**Background**

Injection moulding shops need a small six-axis industrial arm to take parts out of an open mould and handle them afterwards. It works from the cell's floor plate between machines, where there is little width and loose lines would snag.

**Goals**

- Payload: 5 kg with the gripper, rated at the tool face.
- Reach: 896 mm from the upright base axis to the wrist centre.
- Travel, at least: base ±150°; upper arm 90° back and 100° forward of upright; elbow 100° back and 115° forward of straight; forearm roll ±170°; wrist bend ±110°; tool ±300°.
- Speed, at least: 240°/s for the first three axes, 400°/s for roll and bend, 600°/s for the tool.
- Repeatability: ±0.05 mm.
- If control fails at full speed and load, the first three axes must be arrested without breaking a link. Replaceable parts may be spent.
- Two 4 mm air lines and eight signal cores must be available on the forearm. No line may run outside the arm between base and forearm.
- Axis positions must survive a power cut and an unplugged robot cable.

**Constraints**

- 300 arms a year.
- Mounting: four M10 screws on a 175 mm square.
- Tool face: ISO 9409-1-31.5-4-M5.
- The controller's cable ends in a size 16B connector and arrives from behind.
- Supply at the separate control cabinet: 230 V, 1,000 W.
- Nothing wider than 230 mm, measured parallel to the elbow axis with the arm facing forward.
- The last 300 mm behind the tool face must pass a 160 × 160 mm opening with the wrist straight.
- Mass: 40 kg at most, so that two people can place it.
- Indoor use with oil mist, plastic dust and occasional splashes.

**Design reasoning**

### What the payload asks at full stretch

I number the axes J1 to J6 from the base. J2 stands 30 mm ahead of J1. The upper arm is 435 mm long. The wrist centre lies 430 mm ahead of J3 and 35 mm above it, so the reach is 30 + 435 + √(430² + 35²) = 896 mm. The tool face is 85 mm further on.

J2 carries the worst static load:

- payload: 49 N × 0.95 m = 47 N m
- motors and reducers beyond J2: 3.76 kg m × 9.81 = 37 N m
- castings, covers and cables: 35 N m allowed, to be weighed

That makes 119 N m. The same sum at J3 gives 25 + 10 + 10 = 45 N m.

### Keeping the drives inside 230 mm

| Question | Chosen | Alternative | Why it loses |
|---|---|---|---|
| J2 motor | inside the arm's root, between two cheeks | outside a cheek | 88 + 122 mm of motor reaches 210 mm from the middle; the limit is 115 |
| J1 motor | beside the axis, with a belt | on the axis | it blocks the path of a 21 mm cable bundle |
| J5 motor | across the forearm, with a belt | on J5, in the fork | the motor is 100 mm long, the gap 71 |
| Reducers | strain wave | planetary, 1′ of backlash | 0.00029 × 980 mm = 0.28 mm at the tool |
| J1 stop pin | 12 mm | 16 mm | it bends only at 16³/6 × 750 / 20 = 25.6 kN, too much for a cast lug |
| Links | sand castings with cores | milled from solid | the rooms inside are wider than their mouths |

The J2 motor and reducer together span y = −85 to +84, under the shoulder's covers. J2, J3 and J5 each have a reducer on the right and a thin ball bearing on a hollow journal on the left. The journals let cables through, and the J2 motor comes out through its own.

### Six drives against their loads

| Axis | Motor and gearing | Need, N m | Rated / peak, N m | Motor speed, rpm |
|---|---|---|---|---|
| J1 | 400 W, belt 32:40, size 32, 80:1 | 135 to accelerate | 95 / 280 | 4,560 at 270°/s |
| J2 | 750 W direct, size 32, 100:1 | 119 static | 137 / 333 | 4,670 at 280°/s |
| J3 | 400 W, belt 32:40, size 25, 80:1 | 45 static | 63 / 137 | 5,060 at 300°/s |
| J4 | 150 W, belt 20:30, size 20, 50:1 | 5, load 100 mm off axis | 15 / 39 | 5,740 at 450°/s |
| J5 | 150 W, belt 26:25, size 17, 80:1 | 5 static | 15 / 29 | 5,840 at 450°/s |
| J6 | 100 W direct, size 17, 50:1 | 5, load 100 mm off axis | 11 / 23 | 6,000 at 720°/s |

J1's figure is an estimated 14.3 kg m² brought to 4.71 rad/s in 0.5 s. Seal drag leaves J1 an estimated 57 / 242 N m. Drag is also why J4 and J5 have 150 W motors.

The J4 reducer's bearing alone carries the forearm: an estimated 120 N m at J3's peak, of 187 allowed. Between its ends the upper arm is at least 110 mm wide and about 112 mm high, with 4 mm walls. On a box of that size J2's peak gives 333,000 / 59,000 = 6 MPa, so casting and stiffness set the wall.

### Stopping an arm that has lost control

**J1.** A 12 mm pin under the shoulder meets a lug in the base. The drive's peak puts 280 / 0.081 = 3.5 kN on it, 24.5 mm below its seat: 85 N m / 170 mm³ = 500 MPa, against a yield of 750. A runaway of about 159 J bends it by 159 / 216 = 0.74 rad, or 42°. It is then replaced.

**J2.** TPU pads on the shoulder catch the arm one degree past its limits. They take about 6 J/cm³ at 40% squeeze. The two front pads hold 27.5 cm³, or 165 J, against an estimated 128 J, but that squeeze takes 12.3 mm, or 9.4° at 75 mm from J2, and metal comes after 8°. What they take by then must be worked out from the TPU's curve. The rear pad is 34 mm wide and holds 22.1 cm³, or 133 J; at 32 mm it would hold 124 J, 4 J too little. At 40% of its 34 mm mean height it has given 13.6 mm, or 6.2° at 125 mm from J2; the arm meets metal only after 8°.

**J3.** A 10 mm pin runs in an arc groove between two 8 cm³ buffers. An estimated 39 J over 15 mm of stroke is a mean of 2.6 kN.

These sums leave out a drive that still pushes. At J2 it adds 333 N m × 0.108 rad = 36 J, too much for the rear pad; at J3 it adds 137 N m × 0.24 rad = 33 J, which makes 72 J for a buffer that holds about 8 × 6 = 48 J; at J1 it bends the pin by 159 / (216 − 85) = 1.2 rad, off its lug. Either the cabinet must cut the drives before contact, or the stops must grow.

J5 has a rubber pad. J4 and J6 have only the controller's limits, because both turn through more than a full circle.

### Lines that turn with the arm

The harness rises through a 28 mm tube in J1, passes the J2 and J3 journals, and follows J4 through a 17 mm tube. Every plug passes the tubes on its way. The cable is rated for 360° of twist per metre, so J1's 170° needs a 0.47 m loop and J4's 190° needs 0.53 m. Steel clamps with grooved rubber jaws, and cable ties, hold the lines on both sides of each joint that they cross.

Each motor has a brake and an absolute encoder. Two lithium cells, in holders on a board behind the rear plate, keep the turn counts. The board's circuit is not drawn.

### Pieces at 300 arms a year

| Pieces | Material | Process and what it asks |
|---|---|---|
| Seven link castings | aluminium A356 | sand casting, then milling; 1° draft, 4 to 4.5 mm general walls, stock on seats |
| Seven covers, of five kinds | ABS | injection moulding; 2.5 mm skin, 2° draft |
| Journals | aluminium 7075-T6 | turned; bearing seat and pilot in one chucking |
| Pulleys, J2 end cover, J6 adapter | aluminium 6061-T6 | turned, then milled or drilled |
| Cable tubes | acetal | turned |
| Stop pins | 42CrMo4, quenched and tempered | turned |
| Tool flange | steel C45 | turned, reamed |
| Motor plates | aluminium 6061-T6 | laser-cut, with slots of ±2 mm for belt tension |
| Connector plate, bottom plate, lid | aluminium 5052-H32 | laser-cut |
| Clamps, brackets, post, plug plate | steel S235 | laser-cut, some bent |
| J1 stop sleeve, J2 stop pads, J3 buffers | TPU | sawn; buffers milled |
| Wrist pad, clamp pads | rubber NBR | laser-cut |
| Gaskets | foam | cut from sheet |
| Battery board | FR4 | etched and assembled |

Motors, reducers, bearings, belts, motor pulleys, seals, connectors, cells, cell holders and screws are bought.

### Building it from the base up

1. Fit the J1 reducer, motor and belt in the base, then the shoulder with its stop pin.
2. Draw the finished harness through J1 and feed it on as the arm grows.
3. Lower the upper arm between the cheeks. Fit the J2 reducer from the right, then the motor and journal from the left.
4. Repeat the scheme at the elbow. Add the J4 drive, neck, forearm, wrist and tool flange.
5. Tie and clamp the lines, test earth and brakes, and close the covers.

The J1 and J4 belts encircle the harness. For a J1 belt the connector's modules unclip and pass through it. For a J4 belt the forearm's lines are unplugged in the elbow.

### Verdict on the brief

| Target | Result |
|---|---|
| Payload 5 kg | met on estimated static torque; acceleration to be tested |
| Reach | met, 896 mm |
| Travel | met: ±170°; 102° back, 113° forward; 112° back, 131° forward; ±190°; ±125°; ±360° |
| Speed | met by gearing: 270, 280, 300, 450, 450 and 720°/s |
| Repeatability | to be tested |
| Runaway | not shown while the front J2 pads' travel and the drives' push are open; then to be tested; the rear J2 pad has only 5 J to spare at 40% squeeze, with under 2° left before metal |
| Forearm services, no outside lines | met: two 4 mm air unions and an eight-contact socket, fed from inside |
| Position memory | to be tested; the cells feed all six encoders even with the robot cable unplugged |
| Width | met, 208 mm at the foot |
| Opening | met, 144 × 105 mm before the user's own lines are plugged in |
| Mass | 34 kg estimated; to be weighed |
| Mounting, tool face, connector | met: four M10 on a 175 mm square; four M5 on a 31.5 mm circle; size 16B at the rear |
| 230 V, 1,000 W | to be tested: the motors total 1,950 W, so they cannot all run at rated power together; the controller must limit their sum to what the supply gives, which isn't in the model yet and slows hard moves of several axes |
| Mist, dust, splashes | gaskets and lip seals fitted; to be tested |
| 300 a year | suits the chosen processes; not costed |

There are three more weak spots. The J1 lug is of a casting alloy with little stretch, so it is checked for cracks whenever the pin is replaced; its strength at the 10.8 kN that bends the pin must be worked out before release. J6 reaches 720°/s only at its motor's top speed; the 600°/s asked takes 5,000 rpm. A gripper that carries its load far ahead of the tool face adds runaway energy and needs its own check, for which the buyer must give its centre of mass.

design.py (build123d, millimetres) builds the pieces and their assembly, and ends with product, the parts list, where each made piece names the folder of its shop programs. Its other words: bodies: what moves as one, the first standing still; joins: how the copies of a body hold; joints: a tree, each at 0 in the pose drawn; couples: gears, screws, belts and cables; cables: drawn only; order: each copy with the way it comes from, and how far; show: about six seconds of the product at work; stands: false if it is held, hung or bolted down; mounted: what a wall, door or bench holds; part_of: the larger machine; yearly: how many are made in a year; spec: the ratings, loads, sizes and flows of such a product; drives: what moves each axis; tools: tool points with their payload; tolerances: datums, sizes and fits that matter, by piece. Part 1 of 5:

FILE: design.py
"""A six-axis industrial arm for 5 kg, with a reach of 896 mm.

Each link has a frame of its own, with X along it and Y along the bending axes; -Y is the robot's right side.
A casting is its skin, less the room that the core forms, less the cuts that are listed for each machined side.
"""

import math
from collections import namedtuple
from functools import cache
from itertools import accumulate

from build123d import *


def ring(circle, count, first=0, centre=(0, 0)):
    """Points evenly spaced on a circle of that diameter."""
    return [polar(circle / 2, first + 360 * k / count, centre) for k in range(count)]


def polar(radius, angle, centre=(0, 0)):
    return (centre[0] + radius * math.cos(math.radians(angle)), centre[1] + radius * math.sin(math.radians(angle)))


def grid(xs, ys):
    return [(x, y) for x in xs for y in ys]


def both(size, middle=0):
    return (middle - size, middle + size)


def rounded(xs, ys, r):
    """A rectangle with round corners. An outline is a list of circles (x, y, r), anticlockwise, joined by tangents; a negative r is hollow."""
    return [(xs[0] + r, ys[0] + r, r), (xs[1] - r, ys[0] + r, r), (xs[1] - r, ys[1] - r, r), (xs[0] + r, ys[1] - r, r)]


def span(belt, small, large):
    """The distance between two pulleys of these tooth counts under a belt of that length."""
    free = belt - PITCH * (small + large) / 2
    return (free + math.sqrt(free**2 - 2 * (PITCH * (large - small) / math.pi) ** 2)) / 4


# ---------------------------------------------------------------- axes and pose
J2_X, J2_Z = 30, 390
UPPER_L, J4_Z, FORE_L, FLANGE_L = 435, 35, 430, 85
LEAN, ROLL, WRIST_BEND = 31, -4, 5
J1_RANGE, J4_RANGE, J5_RANGE, J6_RANGE = 170, 190, 125, 360
J2_BACK, J2_FORWARD = 102, 113  # from upright, a degree short of the pads
J3_BACK, J3_FORWARD = 112, 131  # from straight; with a buffer at the end of its stroke, the forearm still clears the upper arm at any roll
OVERRUN = 1.5  # from the controller's limit to the buffers of J3 and J5
J2, J3, J4, J5 = (J2_X, J2_Z), (UPPER_L, 0), (0, J4_Z), (FORE_L, 0)  # each axis in the link before it
CENTRE = (0, 0)

# ---------------------------------------------------------------- shop sizes
WALL, DRAFT, STOCK, LEAD_IN = 4, 1, 2, 0.5  # castings
HEAVY_WALL = 4.5  # the shoulder's cheeks, the base's box, and a wall that thins with its draft away from the parting
FACE_STOCK = 3
SKIN, COVER_DRAFT = 2.5, 2  # moulded covers
COVER_COVE, SCALLOP_COVE = SKIN / 2, 0.5  # their inside corners, and those round the screws' heads
RIM, LUG_FLOOR = 6, 3  # a cover's screws stand RIM inside its edge, on floors of this thickness
GASKET, GASKET_GAP = 1.5, 1  # a collar or a shim at each screw sets the gap, so the foam is squeezed by a third
THREAD = {3: 0.5, 4: 0.7, 5: 0.8, 6: 1, 8: 1.25, 10: 1.5}  # coarse pitches
CLEAR = {3: 3.4, 4: 4.5, 5: 5.5, 6: 6.6, 8: 9, 10: 11}  # ISO 273 medium
HEAD = {3: (5.5, 3, 2.5), 4: (7, 4, 3), 5: (8.5, 5, 4), 6: (10, 6, 5), 8: (13, 8, 6), 10: (16, 10, 8)}  # ISO 4762: across, high, key
BUTTON = {3: (5.7, 1.65, 2), 4: (7.6, 2.2, 2.5), 5: (9.5, 2.75, 3), 6: (10.5, 3.3, 4)}  # ISO 7380
CAPTIVE_WASHER = {3: (7, 0.5), 4: (9, 0.8)}  # ISO 10644, on the screws in the motor plates' slots: across, thick
DRILL_POINT = 140
PLAY = 0.03  # between an H7 bore and the pilot or the bonded bearing in it
WIDE_PLAY, WIDEST_BORED = 0.07, 100  # a seat that is too wide for the boring head is milled, and gets more play
CLOSE_PLAY = 0.02  # at the two pilots that centre the J2 motor in its reducer
COVER_CLEAR = {3: 3.6, 4: 4.8, 6: 7}  # ISO 273 coarse
MARK_W, MARK_H = 14, 3  # lugs for the zero holes
ZERO_D, ZERO_DEPTH = 4, 5  # a reamed hole on each side of every joint: an axis is mastered with a gauge in both

# ---------------------------------------------------------------- bought drives
Motor = namedtuple("Motor", "watts torque frame corner pilot circle screw flange shaft shaft_l key length brake encoder cap socket grams")
SMALL = Motor(100, 0.32, 40, 54, 30, 46, 3, 5, 8, 20, 3, 88, 20, 26, 36, 19, 600)
SMALL_LONG = SMALL._replace(watts=150, torque=0.48, length=100, grams=700)  # at J4 and J5, where it also turns the lip seals of a hollow shaft
MEDIUM = Motor(400, 1.27, 60, 80, 50, 70, 4, 7, 14, 30, 5, 105, 26, 22, 54, 9, 1500)
LARGE = Motor(750, 2.39, 80, 104, 70, 90, 5, 8, 19, 35, 6, 122, 28, 26, 58, 22, 2800)
MOTOR_PILOT = 2.5
MOTOR_PLATE_T = {MEDIUM: 5, SMALL_LONG: 4}  # aluminium, left bare so that the motor earths its link
PLUGS = {"Main power": (10, 16), "Power": (8, 10), "Encoder": (5, 10), "User": (10, 10)}  # each passes the cable tubes on its way
PLUG_L, PLUG_NOSE, PLUG_KEY = 10, 3, 1.2
SOCKET_HEAD, SOCKET_L, SOCKET_PLAY, LATCH_T, BARB = 4, 12, 0.2, 0.8, 0.6  # their mates in the elbow snap into a plate
J2_SOCKET_R, J2_SOCKET_ANGLE = 35, 32  # the large motor's sockets look rearward, beside its encoder, so that its back is smooth

# Strain wave units of the hat type: z = 0 is the circular spline's face, the flange follows after "nose".
Unit = namedtuple("Unit", "size ratio flange spline nose thick outer inner count screw cover shaft bore length grams")
J1_UNIT = Unit(32, 80, 142, 110, 18, 20, 132, 100, 12, 5, 8, 45, 36, 66, 3300)
J2_UNIT = Unit(32, 100, 142, 110, 17, 17, 132, 100, 12, 5, 0, 32, LARGE.shaft, 26, 2350)
J3_UNIT = Unit(25, 80, 110, 85, 16, 18, 102, 77, 12, 4, 3, 38, 29, 49, 1700)
J4_UNIT = Unit(20, 50, 90, 70, 11, 16, 84, 62, 12, 3, 2.5, 30, 21, 41, 930)  # its wide bearing alone carries the forearm: 120 N m at J3's peak, of 187 allowed
J5_UNIT = Unit(17, 80, 80, 60, 11, 10, 74, 54, 8, 3, 2.5, 25, 19, 35, 540)
SHAFT_FLAT = 0.8
J2_SPLINE_SCREWS = [polar(J2_UNIT.inner / 2, 90 * k + a) for k in range(4) for a in both(22.5) + (0,)]  # beside the motor's flats
J2_SEALS, J6_SEAL, CORD = (86, 112), 38, 1.5  # bores of the O-rings
J6_RATIO, J6_D, J6_L, J6_BORE, J6_OUTPUT, J6_SUNK, J6_GRAMS = 50, 60, 18, 36, 18, 1, 400
J6_SCREWS = [polar(26, 90 * k + a) for k in range(4) for a in both(15)]

PITCH, PITCH_LINE, GROOVE_W, GROOVE_DEPTH = 5, 0.57, 3.2, 2.2  # HTD 5M
BELT_W, BELT_T, TEETH_W, PULLEY_FLANGE = 9, 1.7, 11, 1.5
MAIN_TEETH, J4_TEETH, J5_TEETH = (32, 40), (20, 30), (26, 25)  # on the motor, on the reducer
J1_BELT, J3_BELT, J4_BELT, J5_BELT = 325, 575, 240, 365
Pulley = namedtuple("Pulley", "teeth unit hub hub_d seat screw")
J1_PULLEY = Pulley(MAIN_TEETH[1], J1_UNIT, 21.5, 56, 14, 4)
J3_PULLEY = Pulley(MAIN_TEETH[1], J3_UNIT, 0, 0, TEETH_W, 4)
J4_PULLEY = Pulley(J4_TEETH[1], J4_UNIT, 12, 38, 10, 3)
J5_PULLEY = Pulley(J5_TEETH[1], J5_UNIT, 0, 0, TEETH_W, 3)
SET_SCREW_ANGLES = (0, 72)

# Far-side supports: bearing, then the journal's pilot, flange and screws.
Support = namedtuple("Support", "number bore outer width grams pilot flange thick circle count screw hollow")
J2_SUPPORT = Support(61822, 110, 140, 16, 490, 116, 136, 4, 126, 6, 4, 105)  # the J2 motor comes out through it
J3_SUPPORT = Support(61817, 85, 110, 13, 270, 90, 108, 4, 99, 6, 4, 79)
J5_SUPPORT = Support(61812, 60, 78, 10, 110, 65, 80, 3, 73, 4, 3, 54)
WAVE_WASHER, WAVE_FREE = 2, 4  # fitted and free: it takes up the 1 mm by which fork and link may stray

Tube = namedtuple("Tube", "outer bore length flange circle")  # cable guards
J1_TUBE, J4_TUBE, TUBE_FLANGE = Tube(33, 28, 88, 62, 52), Tube(19.6, 17, 56, 44, 35), 2.5
# A cable clamp is a bar on two bosses, and two grooved rubber pads between it and a milled land. They press CLAMP_BITE into every line from each side: about 25 N of grip.
CLAMP_SPAN, CLAMP_W, CLAMP_T, CLAMP_LAND, CLAMP_H, CLAMP_PAD_L, CLAMP_BITE = 74, 10, 4, 1, 10, 62, 0.4
BRACKET_T, BRACKET_W, BRACKET_FOOT, BRACKET_LEG, BRACKET_HOLES = 2, 19, 15, 26, grid([10.5], both(5.5))  # the angle that a bundle is tied to
TIE_Z, TIE_W, TIE_NOTCH, TIE_WAIST = 20, 3.6, 5, 10
MAIN_BUNDLE, ELBOW_BUNDLE, WRIST_BUNDLE = 10.5, 7.5, 6.6  # radii of the harness at J1, J3 and J4
MAIN_LEAD, WRIST_LEAD, ENCODER_LEAD, USER_LEAD, AIR_D, EARTH_LEAD = 6, 4.5, 3.5, 4, 4, 2.5  # diameters
BAND_W, BRAKE_TIE_Y, ENCODER_TIE_Y = 47, 54, 74.5  # the lines that pass the J2 motor lie flat on it, and are tied there
LUG_T, LUG_L, EARTH_DEPTH = 0.8, 14, 8.5  # ring terminals of the earth wires

# The lines that go up the arm, as they lie side by side under the clamps, from the rear to the front.
# main, elbow, wrist: (radius, angle) of their places in the round bundles at J1, J3 and J4.
ORANGE, GREEN, BLUE, GREY, EARTH = "#e0731c plastic", "#2f8f4a plastic", "#3f7fd0 plastic", "#8a8d90 plastic", "#9ab52a plastic"
Lead = namedtuple("Lead", "d finish main elbow wrist", defaults=(None, None))
LINES = {
    ("Earth", 2): Lead(EARTH_LEAD, EARTH, (8.3, 120)),
    ("Encoder", 2): Lead(ENCODER_LEAD, GREEN, (8.3, 90)),
    ("Encoder", 4): Lead(ENCODER_LEAD, GREEN, (8.3, 60), (5.3, 0)),
    ("Air", 0): Lead(AIR_D, BLUE, (8.3, 30), (5.3, 45), (4.3, 120)),
    ("Air", 1): Lead(AIR_D, BLUE, (8.3, 150), (5.3, 315), (4.3, 180)),
    ("Power", 4): Lead(WRIST_LEAD, ORANGE, (8.3, 180), (0, 0)),
    ("Encoder", 3): Lead(ENCODER_LEAD, GREEN, (8.3, 210)),
    ("Power", 3): Lead(MAIN_LEAD, ORANGE, (3, 90)),
    ("Power", 5): Lead(WRIST_LEAD, ORANGE, (8.3, 0), (5.3, 90), (4.3, 300)),
    ("Power", 6): Lead(WRIST_LEAD, ORANGE, (8.3, 240), (5.3, 270), (4.3, 60)),
    ("User", 0): Lead(USER_LEAD, GREY, (8.3, 330), (5.3, 135), (0, 0)),
    ("Encoder", 5): Lead(ENCODER_LEAD, GREEN, (8.3, 300), (5.3, 225), (4.3, 240)),
    ("Encoder", 6): Lead(ENCODER_LEAD, GREEN, (8.3, 270), (5.3, 180), (4.3, 0)),
    ("Power", 2): Lead(MAIN_LEAD, ORANGE, (3, 270)),
}
EDGES = dict(zip(LINES, accumulate(lead.d + 0.1 for lead in LINES.values())))
LANES = {line: edge - LINES[line].d / 2 - EDGES["Power", 3] + MAIN_LEAD / 2 for line, edge in EDGES.items()}  # J3's power lead is the middle one

# ---------------------------------------------------------------- base
COLUMN_R, BASE_H = 96, 211
FOOT, FOOT_T, FOOT_R, FOOT_COVE = 104, 15, 16, 5
ANCHORS, ANCHOR_SEAT = grid(both(87.5), both(87.5)), 12  # M10 on a 175 square
ANCHOR_L = 25
MOUNT_Z = ANCHOR_L - ANCHOR_SEAT  # the face of the cell's steel bed plate, which the anchors go into
FOOT_RELIEF, RELIEF_H = rounded(both(65), both(FOOT + 14), 11), 2  # the foot stands on its corners
DOWELS = grid([0], both(82))
BOX_X, BOX_W, BOX_H, BOX_R = -137, 66, 191, 7
FLOOR_Z, RECESS_Z = 12, 6
BOTTOM_OPENING = rounded((-112, 58), both(60), 20)
BOTTOM_PLATE, BOTTOM_T = rounded((-126, 69), both(70), 10), 1.5
BOTTOM_RECESS = rounded((-155, 70.5), both(71.5), 11)
BOTTOM_SCREWS = grid((-55, 0), both(64)) + grid([-116], both(50)) + grid([54], both(59)) + grid((-119, 63), [0])
LIP_SEAT, LIP_SUNK, LIP_W, LIP_BITE = 186, 4, 3.5, 0.6  # a seal in the column's rim, whose lip runs on the shoulder's underside
J1_FACE = 214  # where the shoulder sits on the reducer
DECK_Z, DECK_T, DECK_HOLE = J1_FACE - J1_UNIT.nose - J1_UNIT.thick, 8, 118
COLUMN_MOUTH, MOUTH_H = 183, 8  # the column's rim is thicker, and gives the lip seal its shoulder
FOOT_POCKETS = [rounded(xs, ys, 6) for xs in ((-60, -9), (9, 60)) for ys in ((-99, -76), (76, 99))] + [rounded((75, 99), both(58), 6)]  # between the anchors, from below
FOOT_POCKET_Z = 8
# J1's hard stop is a quenched and tempered pin under the shoulder that meets a lug in the column. It stays straight under the drive's peak torque;
# in a runaway it bends before lug or shoulder break, and is then replaced.
STOP_R, STOP_D, STOP_L, STOP_Z, STOP_PRESS = 81, 12, 60, 183, 0.04
STOP_LUG, STOP_LUG_Z, SLEEVE_D, SLEEVE_BORE, SLEEVE_L = 10, 192, 16, 12.1, 16
STOP_FLANK_R, STOP_COVE = 12, 2  # the lug is thinnest on the pin's track; its hollow flanks run out into the wall and the plinth
J1_MOTOR_Y, J1_PLATE_Z = -10, 119
J1_MOTOR = (-math.sqrt(span(J1_BELT, *MAIN_TEETH) ** 2 - J1_MOTOR_Y**2), J1_MOTOR_Y)
J1_POSTS, LEDGE_Z = grid((-95, -58), both(49)), (121, 131)
PLATE_T, PLATE_Z = 4, (6, 190)
PLATE_SCREWS = grid(both(58), (15, 181)) + [(-58, 98)]
CONNECTOR = (26, 103)  # size 16B: cut-out 35 x 86, four M4 on 32 x 103
CONNECTOR_CUT, CONNECTOR_HOLES = (35, 86), (32, 103)
AIR_INLETS, UNION_THREAD, UNION_PITCH = grid((-14, -46), [152]), 8, 0.75
BUTTON_AT, BUTTON_THREAD, BUTTON_L = (-35, 113), 16, 22  # a 16 mm push button with its nut
BOARD, BOARD_SIZE, BOARD_T, STANDOFF, STANDOFF_D = (-24, 59), (54, 78), 1.6, 8, 4.2
BOARD_HOLES, BOARD_HOLE_D = grid(both(23), both(35)), 3.2
BOARD_PLUGS = grid([22.5], [9 * k - 22.5 for k in range(6)])  # one for each encoder
CELL_X, CELL_Y, CELL_PEG_D = 9.5, 22, 2.64  # the plus pins of two AA holders
CELL_PEGS = [(x + dx, CELL_Y - dy) for x in both(CELL_X) for dx, dy in ((6, 2.75), (-6, 49.25))]
CELL_D, CELL_L, CELL_MIDDLE, HOLDER = 14.5, 50.5, 26, (17, 54, 12)  # the middle of a holder lies so far from its plus pin
BASE_EARTH, BASE_EARTH_X = (55, 126), -101.5  # on a ledge of the motor plate

# ---------------------------------------------------------------- shoulder
SHOULDER_Z, CHEEK_R, CHEEK_IN, CHEEK_SEAT = 212, 81, 57, 88
CHEEK_REAR, CHEEK_FRONT, CHEEK_KNEE = -77, 69, 305
CHEEK = [(CHEEK_REAR + 12, 180, 12), (CHEEK_FRONT - 12, 180, 12), (CHEEK_FRONT + 25, CHEEK_KNEE, -25), (*J2, CHEEK_R), (CHEEK_REAR + 230, CHEEK_KNEE, 230)]
CHEEK_LOW, CHEEK_HIGH, CHEEK_EDGE = 97.5, 103.5, 6  # the outer faces under and over the step
CAP_Z, CAP_STEP, COVER_STEP = 312, (314, 332), (320, 342)
SILL_Z = 216  # the floor runs on under the left cover, so that J1's seal has an unbroken track
DRUM_EDGE, DRUM_ROUND, SADDLE_R, SADDLE_Z = 252, 20, 72, 284  # the drum slopes up from its edge to the saddle
SHOULDER_FLOOR, SHOULDER_HOLE, HUB_R = 224, 88, 60
FLOOR_T, FLOOR_COVE = 8, 5  # the floor brings the arm's whole moment to J1, and thickens toward its hub
HATCH, LID, LID_T = rounded(both(56), both(53.5), 45), [(x, 0, 56) for x in both(12.5)], 1.5
LID_SCREWS = grid(both(61), both(11))
SHOULDER_COVER_SCREWS = [(J2_X, J2_Z + 73), (61, 289), (-69, 289), (51, 248), (-60, 248)]
J2_FACE, J2_JOURNAL_Y = -51, 66
J2_PILOT_L, J2_RELIEF, CHEEK_ROOM_Z = 7, 149, 378  # the right cheek is bored wider beyond the reducer's pilot, and is hollow round it up to that height
END_COVER_T, END_SPIGOT, END_BOSS, END_BOSS_D = 3, 2, 10, 18
SHOULDER_CLAMP, SHOULDER_EARTH = (0, 298), (-48, 322)
# J2's pads stand on ledges, and the arm can press them for 8 degrees before it meets metal. A runaway at full speed and reach (112 J, and 16 J of weight) needs 7.
# Their polyurethane, of 55 Shore D, takes 6 J a cm3 when squeezed by 40%
Pad = namedtuple("Pad", "width thick height slope x ys")
PADS = {"Stop pad": Pad(22, 22, 34, 6.5, 61, both(41)), "Rear stop pad": Pad(34, 20, 35.5, 3, -68, [-25])}
PAD_Z, PAD_R, PAD_GAP, PAD_SCREW_Z, PAD_BACK = 269, 2, 3, 8, 13
CAP_SCREW, CAP_RIB, CAP_RIBS, CAP_RINGS = 6, 1.5, 12, (12, 32, 54)  # the cap's one screw presses its rim through ribs
CAP_WASHER = (6.4, 12, 1.6)  # ISO 7089: bore, outside, thickness
CAP_BEAD, CAP_GAP = 3, 2  # its gasket is a soft, square bead, which stays squeezed by over a fifth as the cap gives
BEAD_BACK = 0.6  # the bead lies so far inside the rim, clear of the gate's vestige

# ---------------------------------------------------------------- upper arm
BARREL_R, ARM_HALF, WAIST, ARM_EDGE = 80, 55, 55.8, 8
PRONG_R, PRONG_IN, PRONG_SEAT = 70.8, 52, 78
ARM = [(0, 0, BARREL_R), (55, -108, -40), (205, -WAIST - 600, -600), (*J3, PRONG_R), (205, WAIST + 600, -600), (55, 108, -40)]
FLARE_X, FLARE_R, FLARE_ANGLE = 122, 190, 30
CROTCH_X, CROTCH_R = 292, 95
ARM_COVER, ARM_COVER_H, ARM_COVER_EDGE = [(226, 0, 53), (*J3, 68)], 23, 14
ARM_COVER_SCREWS = [polar(r - RIM, a + turn, (x, z)) for (x, z, r), turn in zip(ARM_COVER, (180, 0)) for a in (-90, 0, 90)]
J2_MOTOR_Y, J3_FACE, J3_PLATE_Y, J3_JOURNAL_Y = -38, -47, -66, 62
J2_MOTOR_TAP, J2_MOTOR_SPARE = 9.2, 1.5  # depth of the J2 motor's threads, and the pitches drilled under their bottoming tap
J3_MOTOR = (UPPER_L - span(J3_BELT, *MAIN_TEETH), 0)
J3_POSTS = grid(both(40, J3_MOTOR[0]), both(18))
J3_STOP_R, J3_STOP_ANGLE, J3_STOP_Y, J3_STOP_D, J3_STOP_L = 63, 186, -75, 10, 39  # a pin that slides into a reamed hole
J3_STOP_HEAD, J3_STOP_HEAD_T, J3_STOP_FLAT, J3_STOP_SCREWS = 28, 3, 7, grid([0], both(9.5))  # its head is screwed down, and has a flat beside the reducer
# A runaway at full speed with the payload (29 J, and up to 10 J of weight) presses a buffer in by 15 mm, 13.6 degrees, at a mean 13 MPa
GROOVE_R, GROOVE, GROOVE_H, BUFFER_W, BUFFER_ARC = 59, 19, 15, 13, 31  # a buffer reaches over that angle to the centre of the groove's round end
BULKHEAD_X, BULKHEAD_Y = 127, -5  # half a wall across the waist, behind the place that lands on the rear pad
ARM_ZERO_X = 92
END_WALL, FLARE_ROOM_X = 5, 197  # the barrel's right end, round the reducer's hub
PRONG_POCKET, PRONG_LIP = [(*ARM_COVER[0][:2], 49), (*J3, 65.5)], 3  # the pockets are wider under the lip that carries the gasket
TEST_PORT, PORT_SCREW, PORT_L = (350, -24), 6, 8  # a plugged hole inside the right prong
ARM_CLAMP = (325, 0)

# ---------------------------------------------------------------- elbow
ELBOW_HALF, ELBOW_EDGE, BELLY_R, ELBOW_TOP, ELBOW_FRONT = 50, 13, 77, 89, 83
ELBOW_SEAM, ELBOW_COVER_H, NOSE_D, NOSE_X = -72, 26, 97, 86
ELBOW_SIDE = [(-100, 16 - BELLY_R, 16), (0, 0, BELLY_R), (ELBOW_FRONT - 16, 14, 16), (ELBOW_FRONT - 16, ELBOW_TOP - 16, 16), (-35, ELBOW_TOP - 70, 70), (-100, 0, 16)]
ELBOW_ENDS, ELBOW_BROW, ELBOW_BROW_R = (-76, 77.5), 37, 45
ELBOW_BACK = rounded(both(ELBOW_HALF - 0.5), ELBOW_ENDS, ELBOW_EDGE + 1)
ELBOW_OPENING = rounded(both(42), (-68, 70), 16)
ELBOW_COVER_SCREWS = grid(both(43.5), both(57))
TOP_PADS, TOP_PAD_W, TOP_PAD_HALF, TOP_PAD_Z = (-40, 58), 14, 38, 92
TOP_PAD_SCREWS = grid(TOP_PADS, both(28))
ELBOW_SEAT, ELBOW_WALL_X, J4_FACE, J4_PLATE_X = -39, 52, 90, 32
J4_MOTOR = (0, J4_Z - span(J4_BELT, *J4_TEETH))
ELBOW_HOLE = 64
ELBOW_CORNERS, CORNER_D, CORNER_X = grid(both(37.5), [77]), 12, 75  # cored beside the J4 reducer
J4_POSTS = grid(both(22), (-47, 60))
ELBOW_ZERO = (0, -25)
# The harness parts behind the elbow cover, on a plate that carries the mates of the forearm's lines and the tie of all that comes through J3.
PLUG_PLATE_X, PLUG_POSTS, ELBOW_TIE = -56, grid([33], (44, 58)), (22, 16)
BREAKS = dict(zip([("Air", 0), ("Air", 1), ("Encoder", 5), ("Power", 5), ("Power", 6), ("User", 0), ("Encoder", 6)], grid((-19, -6, 7, 20), (45, 59))))

# ---------------------------------------------------------------- forearm
NECK_X, FORE_X = 87, 185
NECK = [(85, 47, 47, 46.5), (111, 47.7, 47.7, 44.5), (136, 49, 48.5, 37), (162, 51.5, 49.5, 26.5), (188, 55.5, 50.5, 16)]  # x, half width, half height, corner
NECK_ROOM, NECK_FLOOR, NECK_HOLE, NECK_PILOT, NECK_SPIGOT = 85, 97, 48, 92, 3
NECK_SCREWS, NECK_SEAT = grid(both(43), both(36)), 173
NECK_DOWEL, NECK_DOWEL_D, NECK_DOWEL_L = (48, 24), 4, 12
FORE_HALF, FORK_IN, FORE_SEAT = 51, 35.5, 55
FORE_SIDE = [(160, 10 - FORE_HALF, 10), (*J5, FORE_HALF), (160, FORE_HALF - 10, 10)]
FORK_X, FORK_R = 374, 58
FORE_COVER_H, FORE_COVER_EDGE = 16, 8
FORE_COVER_SCREWS = grid((194, 301), both(44)) + [(FORE_L + 44, 0)]
J5_FACE, J5_PLATE_Y, J5_JOURNAL_Y = -31, -47, 43
J5_MOTOR = (FORE_L - span(J5_BELT, *J5_TEETH), 0)
J5_POSTS = grid(both(18, J5_MOTOR[0]), both(31))
FORE_HOLE, FORE_CLAMP = 62, (362, 0)
FORE_OPENING = rounded(both(FORK_IN), (-FORE_HOLE / 2, 39), 26)  # in the rear wall; it leaves a sill for the tie bracket
FORE_WALL_X, FORE_RECESS = 196, 28  # the rear wall; it is thicker only at the screws, above and below that recess
USER_SOCKET, OUTLET_Z, OUTLET_WALL = (232, 0), 44.5, 5  # sunk under the top face, between the air unions
OUTLET_PLUG_D, OUTLET_PLUG_L, OUTLET_NOSE_D = 9, 14, 5.5  # on the back of the socket
AIR_OUTLETS = grid(USER_SOCKET[:1], both(18))
WRIST_PAD_W, WRIST_PAD_WEB = 12, 3  # J5's stop, in the crotch
FORE_BRACKET_Z = -25

# ---------------------------------------------------------------- wrist
WRIST_R, WRIST_HALF, WRIST_EDGE, WRIST_NOSE_D, WRIST_NOSE_X = 48.5, 34, 4, 64, 53
WRIST_SEAT, J6_MOTOR_X, ADAPTER_T, ADAPTER_PILOT, ADAPTER_SPIGOT = -24.5, 50, 7, 57, 1.5
WRIST_HOLE, WRIST_ZERO_X, MOTOR_WAY_X = 42, 44, 28
WRIST_END, WRIST_HUB_R = 6.5, 32  # the right wall, and its hub on the J5 reducer
# The two leads of the J6 motor are tied to a post that stands on two lugs beside the motor, and reaches out through the J5 journal.
POST_Z, POST_Y, POST_LUG_T, POST_W, POST_H, POST_FOOT, POST_HOLES = 25, 19, 4.5, 10, 46, 7, grid([8], both(19))
POST_TIE_Z, POST_SLOT = 33, (5, 2)
J6_X = J6_MOTOR_X + ADAPTER_T
TOOL_D, TOOL_RECESS, TOOL_DEPTH, TOOL_CIRCLE, TOOL_PIN, TOOL_SPIGOT = 40, 20, 6, 31.5, 5, 2  # ISO 9409-1-31.5-4-M5
TOOL_T = FLANGE_L - J6_X - J6_OUTPUT
TOOL_SCREWS = [polar(15, a) for a in (90, 180, 270)]
TOOL_PIN_AT, TOOL_DOWEL_L = (TOOL_CIRCLE / 2, 0), 10  # a dowel in the foot of the pin hole clocks the flange on its reducer


# ================================================================ sketches and plain bodies
LOW = (Align.CENTER, Align.CENTER, Align.MIN)
RIGHT, LEFT, TOP, BOTTOM, FRONT, REAR = "-Y", "+Y", "+Z", "-Z", "+X", "-X"


def spot(side, point, level):
    """A point on a side: (x, z) seen along Y, (x, y) along Z, (y, z) along X; level is the third coordinate."""
    a, b = point[:2]
    return Vector({"X": (level, a, b), "Y": (a, level, b), "Z": (a, b, level)}[side[1]])


def outward(side):
    return spot(side, CENTRE, 1 if side[0] == "+" else -1)


def on(side, point, level):
    """A place on a side, with its z pointing out of it."""
    return Plane(spot(side, point, level), spot(side, (1, 0), 0), outward(side)).location


def headings(outline):
    """The angle of the tangent from each circle to the next."""
    pairs = zip(outline, outline[1:] + outline[:1])
    return [math.degrees(math.atan2(b[1] - a[1], b[0] - a[0]) + math.asin((a[2] - b[2]) / math.dist(a[:2], b[:2]))) for a, b in pairs]


def arcs(outline):
    """Start, middle, end and radius of the arc on each circle."""
    ways = headings(outline)
    for (x, y, r), enter, leave in zip(outline, ways[-1:] + ways, ways):
        turn = (leave - enter) % 360 if r > 0 else -((enter - leave) % 360)
        yield *(polar(r, enter + turn * f - 90, (x, y)) for f in (0, 0.5, 1)), r


def shrunk(outline, by, least=3):
    """The outline moved inward; a corner keeps the least radius."""
    ways, out = headings(outline), []
    for (x, y, r), enter, leave in zip(outline, ways[-1:] + ways, ways):
        lack = least - (r - by) if r > 0 and r - by < least else 0
        turn = (leave - enter) % 360
        out.append((*polar(lack and lack / math.cos(math.radians(turn / 2)), enter + turn / 2 + 90, (x, y)), r - by + lack))
    return out


def sketch(outline, plane=Plane.XY):
    corners = list(arcs(outline)) if len(outline) > 1 else []
    with BuildSketch(plane) as shape:
        if corners:
            with BuildLine():
                for (start, middle, end, _), following in zip(corners, corners[1:] + corners[:1]):
                    ThreePointArc(start, middle, end)
                    Line(end, following[0])
            make_face()
        else:
            with Locations(outline[0][:2]):
                Circle(outline[0][2])
    return shape.sketch


def prism(axis, outline, levels, draft=0, edge=0):
    """An outline drawn out along an axis from the first level to the second; it leans in by the draft, and its far edge is rounded."""
    plane = {"X": Plane.YZ.offset(levels[0]), "Y": Plane.XZ.offset(-levels[0]), "Z": Plane.XY.offset(levels[0])}[axis]
    way = spot("+" + axis, CENTRE, levels[1] - levels[0])
    face = sketch(outline, plane).face()
    with BuildPart() as body:
        extrude(face if face.normal_at().dot(way) > 0 else -face, amount=way.length, taper=draft)
        if edge:
            fillet(body.faces().sort_by(Axis((0, 0, 0), way))[-1].edges(), edge)
    return body.part


def cored(axis, outline, levels, edge):
    """A prism with both its edges rounded, as a core forms it."""
    with BuildPart() as body:
        add(prism(axis, outline, levels))
        ends = body.faces().sort_by(Axis((0, 0, 0), outward("+" + axis)))
        fillet(ends[0].edges() + ends[-1].edges(), edge)
    return body.part


def drafted(outline, half, edge=0):
    """A side outline drawn out both ways from the parting at y = 0."""
    with BuildPart() as body:
        add(prism("Y", outline, (0, half), DRAFT, edge))
        mirror(about=Plane.XZ)
    return body.part


def rods(axis, points, d, levels):
    return [prism(axis, [(*point, d / 2)], levels) for point in points]


def block(xs, ys, zs):
    return Solid.make_box(xs[1] - xs[0], ys[1] - ys[0], zs[1] - zs[0], Plane((xs[0], ys[0], zs[0])))


def section(points):
    """The half section (radius, z) of a round piece."""
    with BuildSketch(Plane.XZ) as shape:
        with BuildLine():
            Polyline(*points, close=True)
        make_face()
    return shape.sketch


def lean(depth):
    """How far a cast wall has leaned in at that depth from the parting."""
    return depth * math.tan(math.radians(DRAFT))


# ================================================================ machined features
Facing = namedtuple("Facing", "what level step spigot", defaults=(None, None))  # step: a shoulder at that second coordinate; spigot: (d, height)
Bore = namedtuple("Bore", "what d top floor at cored fit", defaults=(0, False))  # cored: the hole that is there before
Drill = namedtuple("Drill", "what d top floor at through reamed", defaults=(True, False))
Tap = namedtuple("Tap", "what d top floor at through fine spare", defaults=(False, None, 3))  # fine: its pitch, if that is not the coarse one
Recess = namedtuple("Recess", "what outline top floor cored", defaults=(False,))  # cored: only its walls are cut
Groove = namedtuple("Groove", "what radius width top floor angles")
Slot = namedtuple("Slot", "what d top floor ends")
BackFace = namedtuple("BackFace", "what d level height hole")
AIR = 3  # a cut starts so far above its top


def zero_hole(joint, top, at):
    """It goes toward the middle of its link, or down."""
    return Drill(f"zero hole of J{joint}", ZERO_D, top, top - math.copysign(ZERO_DEPTH, top), [at], through=False, reamed=True)


def pilot_depth(cut):
    """A blind thread is drilled its spare pitches deeper than it is tapped."""
    return abs(cut.top - cut.floor) + (0 if cut.through else cut.spare * THREAD[cut.d])


def play(d):
    return PLAY if d <= WIDEST_BORED else WIDE_PLAY


def pilot(seat):
    """The diameter that slides into a seat."""
    return seat - play(seat)


def bearing_seat(support):
    """A thin ring would be pinched by a press fit, and let go by the warm aluminium: it is bonded with retaining compound."""
    return support.outer + play(support.outer)


def point_length(d):
    return d / 2 / math.tan(math.radians(DRILL_POINT / 2))


def hole(cut):
    """What a round cut takes away, with its top at z = 0."""
    r, depth = cut.d / 2, abs(cut.top - cut.floor)
    if isinstance(cut, Tap) and not cut.through:
        core, drilled = r - THREAD[cut.d] / 2, pilot_depth(cut)
        points = [(r, 0), (r, -depth), (core, -depth), (core, -drilled), (0, -drilled - point_length(2 * core))]
    elif isinstance(cut, Drill) and not cut.through:
        points = [(r, 0), (r, -depth), (0, -depth - point_length(cut.d))]
    elif isinstance(cut, Bore) and cut.fit:
        points = [(r + LEAD_IN, 0), (r, -LEAD_IN), (r, -depth), (0, -depth)]
    else:
        points = [(r, 0), (r, -depth), (0, -depth)]
    with BuildPart() as tool:
        revolve(section([(0, 0), *points]), Axis.Z)
    return tool.part


def swept(cut, side):
    """What a facing, recess, slot, groove or back facing takes away."""
    axis, up = side[1], 1 if side[0] == "+" else -1
    with BuildPart() as tool:
        if isinstance(cut, Facing):
            add(prism(axis, rounded(both(600), (-600 if cut.step is None else cut.step, 600), 5), (cut.level, cut.level + 30 * up)))
            if cut.spigot:
                r, height = cut.spigot[0] / 2, cut.spigot[1]
                spigot = Solid.revolve(section([(0, 0), (r, 0), (r, height - LEAD_IN), (r - LEAD_IN, height), (0, height)]).face(), 360, Axis.Z)
                add(on(side, CENTRE, cut.level) * spigot, mode=Mode.SUBTRACT)
        elif isinstance(cut, Recess):
            add(prism(axis, cut.outline, (cut.floor, cut.top)))
        elif isinstance(cut, Slot):
            add(prism(axis, [(*end, cut.d / 2) for end in cut.ends], (cut.floor, cut.top)))
        elif isinstance(cut, BackFace):
            add(rods(axis, [CENTRE], cut.d, (cut.level, cut.level - cut.height * up)))
        else:
            with BuildSketch(Plane.XZ.offset(-cut.top)):
                SlotArc(Edge.make_three_point_arc(*(polar(cut.radius, a) for a in (cut.angles[0], sum(cut.angles) / 2, cut.angles[1]))), cut.width)
            extrude(amount=cut.top - cut.floor)
    return tool.part


def machine(sides):
    """Takes the listed cuts off the part that is being built."""
    for side, cuts in sides.items():
        for cut in cuts:
            if isinstance(cut, (Bore, Drill, Tap)):
                tool = hole(cut)
                with Locations(*(on(side, point, cut.top) for point in cut.at)):
                    add(tool, mode=Mode.SUBTRACT)
            else:
                add(swept(cut, side), mode=Mode.SUBTRACT)


def flange_screws(unit, centre=CENTRE):
    return ring(unit.outer, unit.count, 180 / unit.count, centre)


def spline_screws(unit):
    return J2_SPLINE_SCREWS if unit is J2_UNIT else ring(unit.inner, unit.count, 180 / unit.count)


def journal_screws(support, centre=CENTRE):
    return ring(support.circle, support.count, 45 if support.count == 4 else 0, centre)


def motor_screws(motor, centre=CENTRE):
    return ring(motor.circle, 4, 45, centre)


def clamp_screws(centre, along):
    return [polar(CLAMP_SPAN / 2, along + a, centre) for a in (0, 180)]


def clamp_seat(centre, along, floor):
    """The rib and the two bosses of a cable clamp, as cast on the floor of a pocket on the left side."""
    ends, land = clamp_screws(centre, along), floor + CLAMP_LAND
    return [prism("Y", [(*end, CLAMP_W / 2 + 1) for end in ends], (floor - 1, land + STOCK)), *rods("Y", ends, 10, (floor - 1, land + CLAMP_H + STOCK))]


def clamp_cuts(centre, along, floor):
    """Land and bosses are cut in one set-up, so the squeeze does not hang on the casting."""
    ends, land = clamp_screws(centre, along), floor + CLAMP_LAND
    seat, reach = land + CLAMP_H, CLAMP_PAD_L / 2 + 1.5 - CLAMP_W
    return [Slot("land of the cable clamp", 2 * CLAMP_W, seat + AIR, land, [polar(reach, along + a, centre) for a in (0, 180)]),
            Bore("seats of the cable clamp", 11, seat + AIR, seat, ends), Tap("cable clamp", 3, seat, seat - 7, ends)]


# ================================================================ base
@cache
def base_skin():
    foot_side = rounded(both(FOOT + 1), (-FACE_STOCK - 1, FOOT_T), 3)
    with BuildPart() as foot:
        add(drafted(foot_side, FOOT, 2.5))
        add(prism("Z", rounded(both(FOOT + 1.5), both(FOOT + 1), FOOT_R + 1), (-10, 20)), mode=Mode.INTERSECT)
    with BuildPart() as skin:
        with BuildSketch(Plane.XZ):  # the column runs into the foot with a cove
            with BuildLine():
                toe, heel = (COLUMN_R + FOOT_COVE, FOOT_T - 2), (COLUMN_R, FOOT_T - 2 + FOOT_COVE)
                Polyline(heel, (COLUMN_R, BASE_H + 10), (0, BASE_H + 10), (0, 5), (toe[0], 5), toe)
                RadiusArc(toe, heel, FOOT_COVE)
            make_face()
        revolve(axis=Axis.Z)
        add(drafted(rounded((-COLUMN_R - MARK_H, 4 - COLUMN_R), (BOX_H - 10, BASE_H + 10), 3), MARK_W / 2))
        add(drafted(rounded(both(150), (0, BASE_H + FACE_STOCK + 1), 5), 110), mode=Mode.INTERSECT)
        add(foot.part)
        with BuildPart():  # rear box
            add(drafted(rounded((BOX_X - 20, -50), (RECESS_Z - FACE_STOCK, BOX_H), BOX_R + 2), BOX_W, BOX_R))
            add(drafted(rounded((BOX_X - FACE_STOCK, 0), (-20, 220), 5), BOX_W + 5), mode=Mode.INTERSECT)
    return skin.part


@cache
def base_room():
    inner, seat = 2 * (COLUMN_R - WALL), J1_UNIT.flange / 2
    under, box = DECK_Z - DECK_T, BOX_W - HEAVY_WALL
    with BuildPart() as room:
        add(prism("X", rounded(both(box), (FLOOR_Z, BOX_H - WALL - 1), 4), (BOX_X - 6, -60)))
        add(rods("Z", [CENTRE], 2 * COLUMN_R, (under, BASE_H)), mode=Mode.SUBTRACT)
        add(cored("Z", [(0, 0, inner / 2)], (FLOOR_Z, under), 4))
        add(prism("Z", BOTTOM_OPENING, (-8, FLOOR_Z + 5)))
        well = [(0, under - 1), (DECK_HOLE / 2, under - 1), (DECK_HOLE / 2, DECK_Z + STOCK), (seat - STOCK, DECK_Z + STOCK), (seat - STOCK, DECK_Z + 5), (seat + 3, DECK_Z + 5),
                (seat + 5, DECK_Z), (inner / 2 - 2, DECK_Z), (inner / 2, DECK_Z + 2), (inner / 2, BASE_H - MOUTH_H - 2), (COLUMN_MOUTH / 2, BASE_H - MOUTH_H),
                (COLUMN_MOUTH / 2, BASE_H + 8), (0, BASE_H + 8)]
        revolve(section(well), Axis.Z)
        with BuildPart(mode=Mode.SUBTRACT):  # the stop's lug, on a plinth
            add(block((-inner / 2 - 1, -seat - 2), both(2 * STOP_LUG), (under, STOP_LUG_Z)))
            for angle in both(math.degrees(math.asin((STOP_LUG / 2 + STOP_FLANK_R) / STOP_R)), 180):
                add(prism("Z", [(*polar(STOP_R, angle), STOP_FLANK_R)], (STOP_LUG_Z, DECK_Z + 5), edge=STOP_COVE), mode=Mode.SUBTRACT)
        for y, z in PLATE_SCREWS:  # bosses behind the connector plate
            add(prism("X", rounded(both(6, y + math.copysign(1, y)), both(6, z), 5), (BOX_X - 7, BOX_X + 15)), mode=Mode.SUBTRACT)
        for x, y in J1_POSTS:  # ledges that carry the motor plate
            add(prism("Z", rounded(both(8, x), sorted((y - math.copysign(7, y), y + math.copysign(24, y))), 6), LEDGE_Z), mode=Mode.SUBTRACT)
        add(rods("Z", J1_POSTS, 12, (J1_PLATE_Z - STOCK, J1_PLATE_Z + 4)), mode=Mode.SUBTRACT)
    return room.part


BASE_CUTS = {
    BOTTOM: [
        Facing("standing face", 0),
        Recess("recess for the bottom plate", BOTTOM_RECESS, -1, RECESS_Z),
        Recess("relief between the corners", FOOT_RELIEF, -1, RELIEF_H),
        *[Recess("pocket in the foot", pocket, -1, FOOT_POCKET_Z) for pocket in FOOT_POCKETS],
        Bore("seats of the motor plate", 20, J1_PLATE_Z - AIR, J1_PLATE_Z, J1_POSTS),
        Drill("anchor holes", CLEAR[10], 0, FOOT_T, ANCHORS),
        Drill("dowel holes", 6, RELIEF_H, 8.5, DOWELS, through=False, reamed=True),
        Tap("bottom plate", 4, RECESS_Z, FLOOR_Z + 0.5, BOTTOM_SCREWS, through=True),
        Tap("motor plate", 4, J1_PLATE_Z, LEDGE_Z[1], J1_POSTS, through=True),
    ],
    TOP: [
        Facing("top of the column", BASE_H),
        Bore("seat of the J1 reducer", J1_UNIT.flange, DECK_Z + 5, DECK_Z, [CENTRE], DECK_HOLE, fit=True),
        Bore("seat of the lip seal", LIP_SEAT, BASE_H, BASE_H - LIP_SUNK, [CENTRE], COLUMN_MOUTH),
        Bore("spot faces of the anchors", 20, FOOT_T + AIR, ANCHOR_SEAT, ANCHORS),
        Tap("J1 reducer", 5, DECK_Z, DECK_Z - DECK_T, flange_screws(J1_UNIT), through=True),
    ],
    REAR: [
        Facing("seat of the connector plate", BOX_X),
        Bore("seat of the earth lug", 11, BASE_EARTH_X - AIR, BASE_EARTH_X, [BASE_EARTH]),
        zero_hole(1, -COLUMN_R - MARK_H, (0, BASE_H - MARK_W / 2)),
        Tap("connector plate", 4, BOX_X, BOX_X + 9, PLATE_SCREWS),
        Tap("earth lug", 4, BASE_EARTH_X, BASE_EARTH_X + EARTH_DEPTH, [BASE_EARTH]),
    ],
}


@cache
def make_base():
    with BuildPart() as base:
        add(base_skin())
        add(base_room(), mode=Mode.SUBTRACT)
        machine(BASE_CUTS)
    return base.part


# ================================================================ shoulder
def drum(wall=0):
    """The round body between the cheeks."""
    edge, top = (COLUMN_R - wall, DRUM_EDGE - wall / 3), (SADDLE_R - wall / 2, SADDLE_Z - wall)
    low = SHOULDER_Z + FLOOR_T if wall else SHOULDER_Z - 20
    with BuildPart() as body:
        with BuildSketch(Plane.XZ) as side:
            Polygon(top, (0, top[1]), (0, low), (edge[0], low), edge, align=None)
            for corner, r in (((edge[0], low), FLOOR_COVE), (edge, DRUM_ROUND - wall)):
                fillet(side.vertices().sort_by_distance(corner)[0], r)
        revolve(axis=Axis.Z)
    return body.part


def pad_blocks(levels, behind=0, beside=0):
    """A block at each stop pad of J2, from its back outward; one that comes near a cheek joins it."""
    blocks = []
    for pad in PADS.values():
        way, half = math.copysign(1, pad.x), pad.width / 2 + PAD_GAP + beside
        for y in pad.ys:
            ys = [side if abs(side) < CHEEK_IN - PAD_GAP else math.copysign(CHEEK_IN + beside, side) for side in both(half, y)]
            blocks.append(block(sorted((pad.x - way * behind, way * 110)), ys, levels))
    return blocks


def pad_ledges():
    """They stand out of the drum's slope, as far as its edge."""
    with BuildPart() as ledges:
        add(pad_blocks((DRUM_EDGE - 10, PAD_Z)))
        add(rods("Z", [CENTRE], 2 * COLUMN_R - 1, (0, PAD_Z)), mode=Mode.INTERSECT)
    return ledges.part

@cache
def shoulder_skin():
    seat = CHEEK_SEAT + FACE_STOCK
    with BuildPart() as skin:
        add(prism("Y", CHEEK, (0, COLUMN_R), DRAFT))  # cast flush with the sill, so that it lies flat for the first cut
        add(prism("Y", CHEEK, (0, -CHEEK_LOW), DRAFT, CHEEK_EDGE))
        add(prism("Y", rounded(both(150), (CAP_Z + STOCK, 500), 5), (-120, -seat), DRAFT), mode=Mode.SUBTRACT)  # the cap's seat
        add(prism("Y", rounded(both(MARK_W / 2, J2_X), (J2_Z + 70, J2_Z + CHEEK_R + MARK_H), 3), (0, -CHEEK_IN - 14), DRAFT))
        add(block(both(150), both(CHEEK_IN), (150, 500)), mode=Mode.SUBTRACT)
        add(drum())
        add(pad_ledges())
        add(drafted(rounded((-COLUMN_R - MARK_H, 4 - COLUMN_R), both(MARK_W, SHOULDER_Z), 3), MARK_W / 2))
        add(underside(), mode=Mode.SUBTRACT)
        add(pad_blocks((PAD_Z, CAP_Z)), mode=Mode.SUBTRACT)
    return skin.part


def underside():
    """All that lies under the shoulder's drafted stock."""
    low = SHOULDER_Z - FACE_STOCK - 1
    with BuildPart() as wedge:
        with BuildSketch(Plane.YZ):
            Polygon((-120, 100), (120, 100), (120, low + lean(120)), (0, low), (-120, low + lean(120)), align=None)
        extrude(amount=150, both=True)
    return wedge.part


SHOULDER_POCKET = shrunk([(x, max(z, SHOULDER_Z + FLOOR_T + 6), r) for x, z, r in CHEEK], lean(CHEEK_SEAT) + WALL, 5)
CHEEK_FLOOR = CHEEK_IN + HEAVY_WALL
EARTH_Y = CHEEK_FLOOR + 9


@cache
def shoulder_room():
    right_seat = J2_FACE - J2_UNIT.nose
    with BuildPart() as cheek:  # behind the cap's seat, round the reducer
        add(cored("Y", SHOULDER_POCKET, (-CHEEK_FLOOR, WALL - CHEEK_SEAT), 3))
        add(block((-120, J2_X - 12), both(120), (CAP_Z - 20, CHEEK_ROOM_Z)), mode=Mode.INTERSECT)
        add(rods("Y", [J2], J2_RELIEF + 2 * WALL, both(120)), mode=Mode.SUBTRACT)
    with BuildPart() as room:
        add(drum(WALL))
        add(prism("Y", SHOULDER_POCKET, (COLUMN_R + 3, CHEEK_FLOOR), edge=3))
        add(cored("Y", rounded((CHEEK_REAR + 5.7, CHEEK_FRONT - 5.7), (SHOULDER_Z + FLOOR_T + 0.2, CAP_Z - WALL - 0.5), 8), (-CHEEK_FLOOR, WALL - CHEEK_LOW), 3))
        add(cheek.part)
        add(pad_blocks((PAD_Z - 2 * WALL, SADDLE_Z), PAD_BACK, WALL), mode=Mode.SUBTRACT)
        hub = [(0, SHOULDER_Z), (HUB_R + 20, SHOULDER_Z), (HUB_R + 20, SHOULDER_Z + FLOOR_T - 1), (HUB_R, SHOULDER_FLOOR + STOCK), (0, SHOULDER_FLOOR + STOCK)]
        revolve(section(hub), Axis.Z, mode=Mode.SUBTRACT)  # it runs out into the floor
        add(prism("Z", rounded((STOP_R - STOP_D, COLUMN_R + 6), both(STOP_D + 2), 10), (SHOULDER_Z, STOP_Z + STOP_L), edge=3), mode=Mode.SUBTRACT)
        for x in both(70):  # bosses for the lid, tied to the drum's wall
            add(prism("Z", rounded(both(17, x), both(17), 5), (SADDLE_Z - 13, SADDLE_Z)), mode=Mode.SUBTRACT)
        add(prism("Z", HATCH, (DRUM_EDGE, SADDLE_Z + 3)))
        add(rods("Z", [CENTRE], SHOULDER_HOLE, (SHOULDER_Z - 8, SHOULDER_FLOOR + 5)))
        for x, z in SHOULDER_COVER_SCREWS:  # bosses for the cover, tied to the rim
            tie = polar(12, 90 if z > J2_Z else 90 - math.copysign(90, x), (x, z))
            add(prism("Y", [(x, z, 5), (*tie, 5)], (CHEEK_FLOOR - 1 if z > 280 else CHEEK_SEAT - 14, COLUMN_R + 4)), mode=Mode.SUBTRACT)
        add(clamp_seat(SHOULDER_CLAMP, 0, CHEEK_FLOOR), mode=Mode.SUBTRACT)
        add(rods("Y", [SHOULDER_EARTH], 10, (CHEEK_IN, EARTH_Y + STOCK)), mode=Mode.SUBTRACT)
        add(rods("Y", [J2], J2_SUPPORT.flange - 1, (CHEEK_IN, J2_JOURNAL_Y + STOCK)), mode=Mode.SUBTRACT)
        add(rods("Y", [J2], J2_SUPPORT.pilot - 2 * STOCK, (CHEEK_IN - 3, J2_JOURNAL_Y + 5)))
        add(rods("Y", [J2], J2_UNIT.spline + 4, (3 - CHEEK_IN, right_seat - 5)))
        add(rods("Y", [J2], J2_UNIT.flange - 2 * STOCK, (right_seat - STOCK, -CHEEK_SEAT)))
        add(rods("Y", [J2], J2_RELIEF - 2 * STOCK, (right_seat - J2_PILOT_L - STOCK, -CHEEK_SEAT - 6)))
    return room.part


def pad_screws(name):
    pad = PADS[name]
    return Tap(name.lower(), 4, pad.x, pad.x - math.copysign(8, pad.x), grid(pad.ys, [PAD_Z + PAD_SCREW_Z]))


SHOULDER_CUTS = {
    BOTTOM: [
        Facing("underside", SHOULDER_Z),
        Bore("pilot of the J1 reducer", J1_UNIT.spline, SHOULDER_Z, J1_FACE, [CENTRE], SHOULDER_HOLE, fit=True),
        BackFace("seat of the screw heads", 112, SHOULDER_FLOOR, 4, SHOULDER_HOLE),
        Drill("J1 reducer", CLEAR[5], J1_FACE, SHOULDER_FLOOR, spline_screws(J1_UNIT)),
        Drill("J1 stop", STOP_D, SHOULDER_Z, STOP_Z + STOP_L, [(STOP_R, 0)], reamed=True),
    ],
    RIGHT: [
        Facing("seat of the cap", -CHEEK_SEAT, step=CAP_Z - 0.5),
        Bore("room for the J2 reducer", J2_RELIEF, -CHEEK_SEAT, J2_FACE - J2_UNIT.nose - J2_PILOT_L, [J2], J2_UNIT.flange - 2 * STOCK),
        Bore("seat of the J2 reducer", J2_UNIT.flange, J2_FACE - J2_UNIT.nose - J2_PILOT_L, J2_FACE - J2_UNIT.nose, [J2], J2_UNIT.spline + 4, fit=True),
        Tap("J2 reducer", 5, J2_FACE - J2_UNIT.nose, -CHEEK_IN, flange_screws(J2_UNIT, J2), through=True),
    ],
    LEFT: [
        Facing("seat of the cover", CHEEK_SEAT, step=SILL_Z - 0.5),
        Bore("seat of the journal", J2_SUPPORT.flange + 1, CHEEK_SEAT, J2_JOURNAL_Y, [J2], J2_SUPPORT.pilot - 2 * STOCK),
        Bore("pilot of the journal", J2_SUPPORT.pilot, J2_JOURNAL_Y, CHEEK_IN - 0.5, [J2], J2_SUPPORT.pilot - 2 * STOCK, fit=True),
        Bore("seat of the earth lug", 12, EARTH_Y + AIR, EARTH_Y, [SHOULDER_EARTH]),
        Tap("journal", 4, J2_JOURNAL_Y, CHEEK_IN, journal_screws(J2_SUPPORT, J2), through=True),
        Tap("cover", 4, CHEEK_SEAT, CHEEK_SEAT - 10, SHOULDER_COVER_SCREWS),
        Tap("earth lug", 4, EARTH_Y, EARTH_Y - EARTH_DEPTH, [SHOULDER_EARTH]),
        *clamp_cuts(SHOULDER_CLAMP, 0, CHEEK_FLOOR),
    ],
    TOP: [Tap("lid", 4, SADDLE_Z, SADDLE_Z - 8, LID_SCREWS), zero_hole(2, J2_Z + CHEEK_R + MARK_H, (J2_X, -CHEEK_IN - MARK_W / 2))],
    FRONT: [pad_screws("Stop pad")],
    REAR: [pad_screws("Rear stop pad"), zero_hole(1, -COLUMN_R - MARK_H, (0, SHOULDER_Z + MARK_W / 2))],
}


@cache
def make_shoulder():
    with BuildPart() as shoulder:
        add(shoulder_skin())
        add(shoulder_room(), mode=Mode.SUBTRACT)
        machine(SHOULDER_CUTS)
    return shoulder.part


# ================================================================ upper arm
def fork_gap(crotch, radius, half, edge):
    """The gap of a fork: all beyond a round crotch, with coves where the prongs begin."""
    with BuildPart() as gap:
        add(block((crotch - radius * 0.8, 600), both(half), both(radius * 1.5)))
        add(rods("Y", [(crotch - radius, 0)], 2 * radius, both(half + 1)), mode=Mode.SUBTRACT)
        fillet(gap.edges().filter_by(GeomType.CIRCLE), edge)
    return gap.part


def flared_half(wall=0):
    """The left half of the arm or, with a wall, of the room in it: the waist flares out to the prongs."""
    with BuildPart() as half:
        add(prism("Y", shrunk(ARM, wall), (0, 260), DRAFT))
        with BuildSketch():
            with BuildLine():
                flare = JernArc((FLARE_X, ARM_HALF - wall), (1, 0), FLARE_R + wall, FLARE_ANGLE)
                slope = PolarLine(flare @ 1, 400, FLARE_ANGLE)
                Polyline(slope @ 1, (-100, 300), (-100, ARM_HALF - wall), flare @ 0)
            make_face()
        extrude(amount=100, both=True, mode=Mode.SUBTRACT)
        fillet([e for e in half.edges() if e.bounding_box().min.Y > 1], ARM_EDGE - wall)
    return half.part


@cache
def upper_arm_skin():
    seat = PRONG_SEAT + FACE_STOCK
    with BuildPart() as half:
        add(flared_half())
        add(prism("Y", shrunk(ARM_COVER, -lean(PRONG_SEAT - 45)), (45, seat + 2), DRAFT))  # the cover's seat
        split(bisect_by=Plane.XZ.offset(-seat), keep=Keep.TOP)
    with BuildPart() as skin:
        add(half.part)
        mirror(about=Plane.XZ)
        add(prism("Y", rounded((UPPER_L + 60, UPPER_L + PRONG_R + MARK_H), both(MARK_W / 2), 3), (0, -PRONG_IN - 12), DRAFT))
        add(fork_gap(CROTCH_X, CROTCH_R, PRONG_IN, 6), mode=Mode.SUBTRACT)
    return skin.part


PRONG_FLOOR = PRONG_IN + WALL
J2_BEARING_Y = ARM_HALF - J2_SUPPORT.width
J3_STOP = polar(J3_STOP_R, J3_STOP_ANGLE, J3)
J3_STOP_TAPS = [polar(y, J3_STOP_ANGLE + 90, J3_STOP) for _, y in J3_STOP_SCREWS]


@cache
def upper_arm_room():
    right_seat, hub, hub_h = J3_FACE - J3_UNIT.nose, J2_UNIT.spline / 2, ARM_HALF + J2_MOTOR_Y + STOCK
    with BuildPart() as waist:
        add(flared_half(WALL))
        add(prism("Y", [(CROTCH_X - CROTCH_R, 0, CROTCH_R - WALL), (0, 0, CROTCH_R)], both(100)), mode=Mode.INTERSECT)
        add(prism("Y", shrunk(PRONG_POCKET, -WALL), (PRONG_IN, 110)), mode=Mode.SUBTRACT)
        add(block((FLARE_ROOM_X, CROTCH_X), (PRONG_IN, 110), both(BARREL_R)), mode=Mode.SUBTRACT)
        mirror(about=Plane.XZ)
        add(rods("Y", [CENTRE], 2 * BARREL_R - 7, (J2_BEARING_Y - WALL, 60)), mode=Mode.SUBTRACT)
        end = section([(0, 0), (BARREL_R - 3, 0), (BARREL_R - 3, END_WALL), (hub + 7, END_WALL), (hub, hub_h), (0, hub_h)])
        add(on(LEFT, CENTRE, -ARM_HALF) * Solid.revolve(end.face(), 360, Axis.Z), mode=Mode.SUBTRACT)
        add(rods("Y", [(ARM_ZERO_X, 0)], 3 * ZERO_D, (ZERO_DEPTH + 4 - ARM_HALF, -60)), mode=Mode.SUBTRACT)
        add(block(both(WALL / 2, BULKHEAD_X), (-60, BULKHEAD_Y), both(BARREL_R)), mode=Mode.SUBTRACT)
    with BuildPart() as room:
        add(waist.part)
        add(rods("Y", [CENTRE], J2_SUPPORT.outer - 7, (0, J2_BEARING_Y + 3)))
        add(rods("Y", [CENTRE], J2_SUPPORT.outer - 2 * STOCK, (J2_BEARING_Y + STOCK, ARM_HALF + 3)))
        add(rods("Y", [CENTRE], LARGE.pilot - 2 * STOCK, (-ARM_HALF - 3, 0)))
        for side in (-1, 1):  # pockets under the covers
            add(cored("Y", PRONG_POCKET, (side * PRONG_FLOOR, side * (PRONG_SEAT - PRONG_LIP)), 2))
            add(prism("Y", shrunk(ARM_COVER, RIM), (side * (PRONG_SEAT + 6), side * (PRONG_FLOOR + 5))))
            add(rods("Y", ARM_COVER_SCREWS, 9, (side * PRONG_IN, side * (PRONG_SEAT + 7))), mode=Mode.SUBTRACT)
        add(prism("Y", rounded(both(35, J3_MOTOR[0]), both(33), 6), (-PRONG_FLOOR - 1, -40)))
        add(prism("Y", rounded((190, 280), both(34), 16), (40, PRONG_FLOOR + 1)))
        add(rods("Y", J3_POSTS, 9, (-PRONG_IN, J3_PLATE_Y - STOCK)), mode=Mode.SUBTRACT)
        add(clamp_seat(ARM_CLAMP, 90, PRONG_FLOOR), mode=Mode.SUBTRACT)
        add(rods("Y", [TEST_PORT], 2 * PORT_SCREW, (-PRONG_IN, -PRONG_IN - PORT_L - STOCK)), mode=Mode.SUBTRACT)
        add(rods("Y", [J3], J3_UNIT.flange + 2 * WALL, (-PRONG_IN, right_seat - 5)), mode=Mode.SUBTRACT)
        boss = [circle for tap in J3_STOP_TAPS for circle in ((*tap, 5), (*J3_STOP, J3_STOP_D))]
        add(prism("Y", boss, (-PRONG_IN, J3_STOP_Y - STOCK)), mode=Mode.SUBTRACT)
        add(rods("Y", [J3], J3_UNIT.spline + 4, (3 - PRONG_IN, right_seat - 3)))
        add(rods("Y", [J3], J3_UNIT.flange - 2 * STOCK, (right_seat - STOCK, right_seat - 8)))
        add(rods("Y", [J3], J3_SUPPORT.flange - 1, (PRONG_IN, J3_JOURNAL_Y + STOCK)), mode=Mode.SUBTRACT)
        add(rods("Y", [J3], J3_SUPPORT.pilot - 2 * STOCK, (PRONG_IN - 3, J3_JOURNAL_Y + 5)))
    return room.part
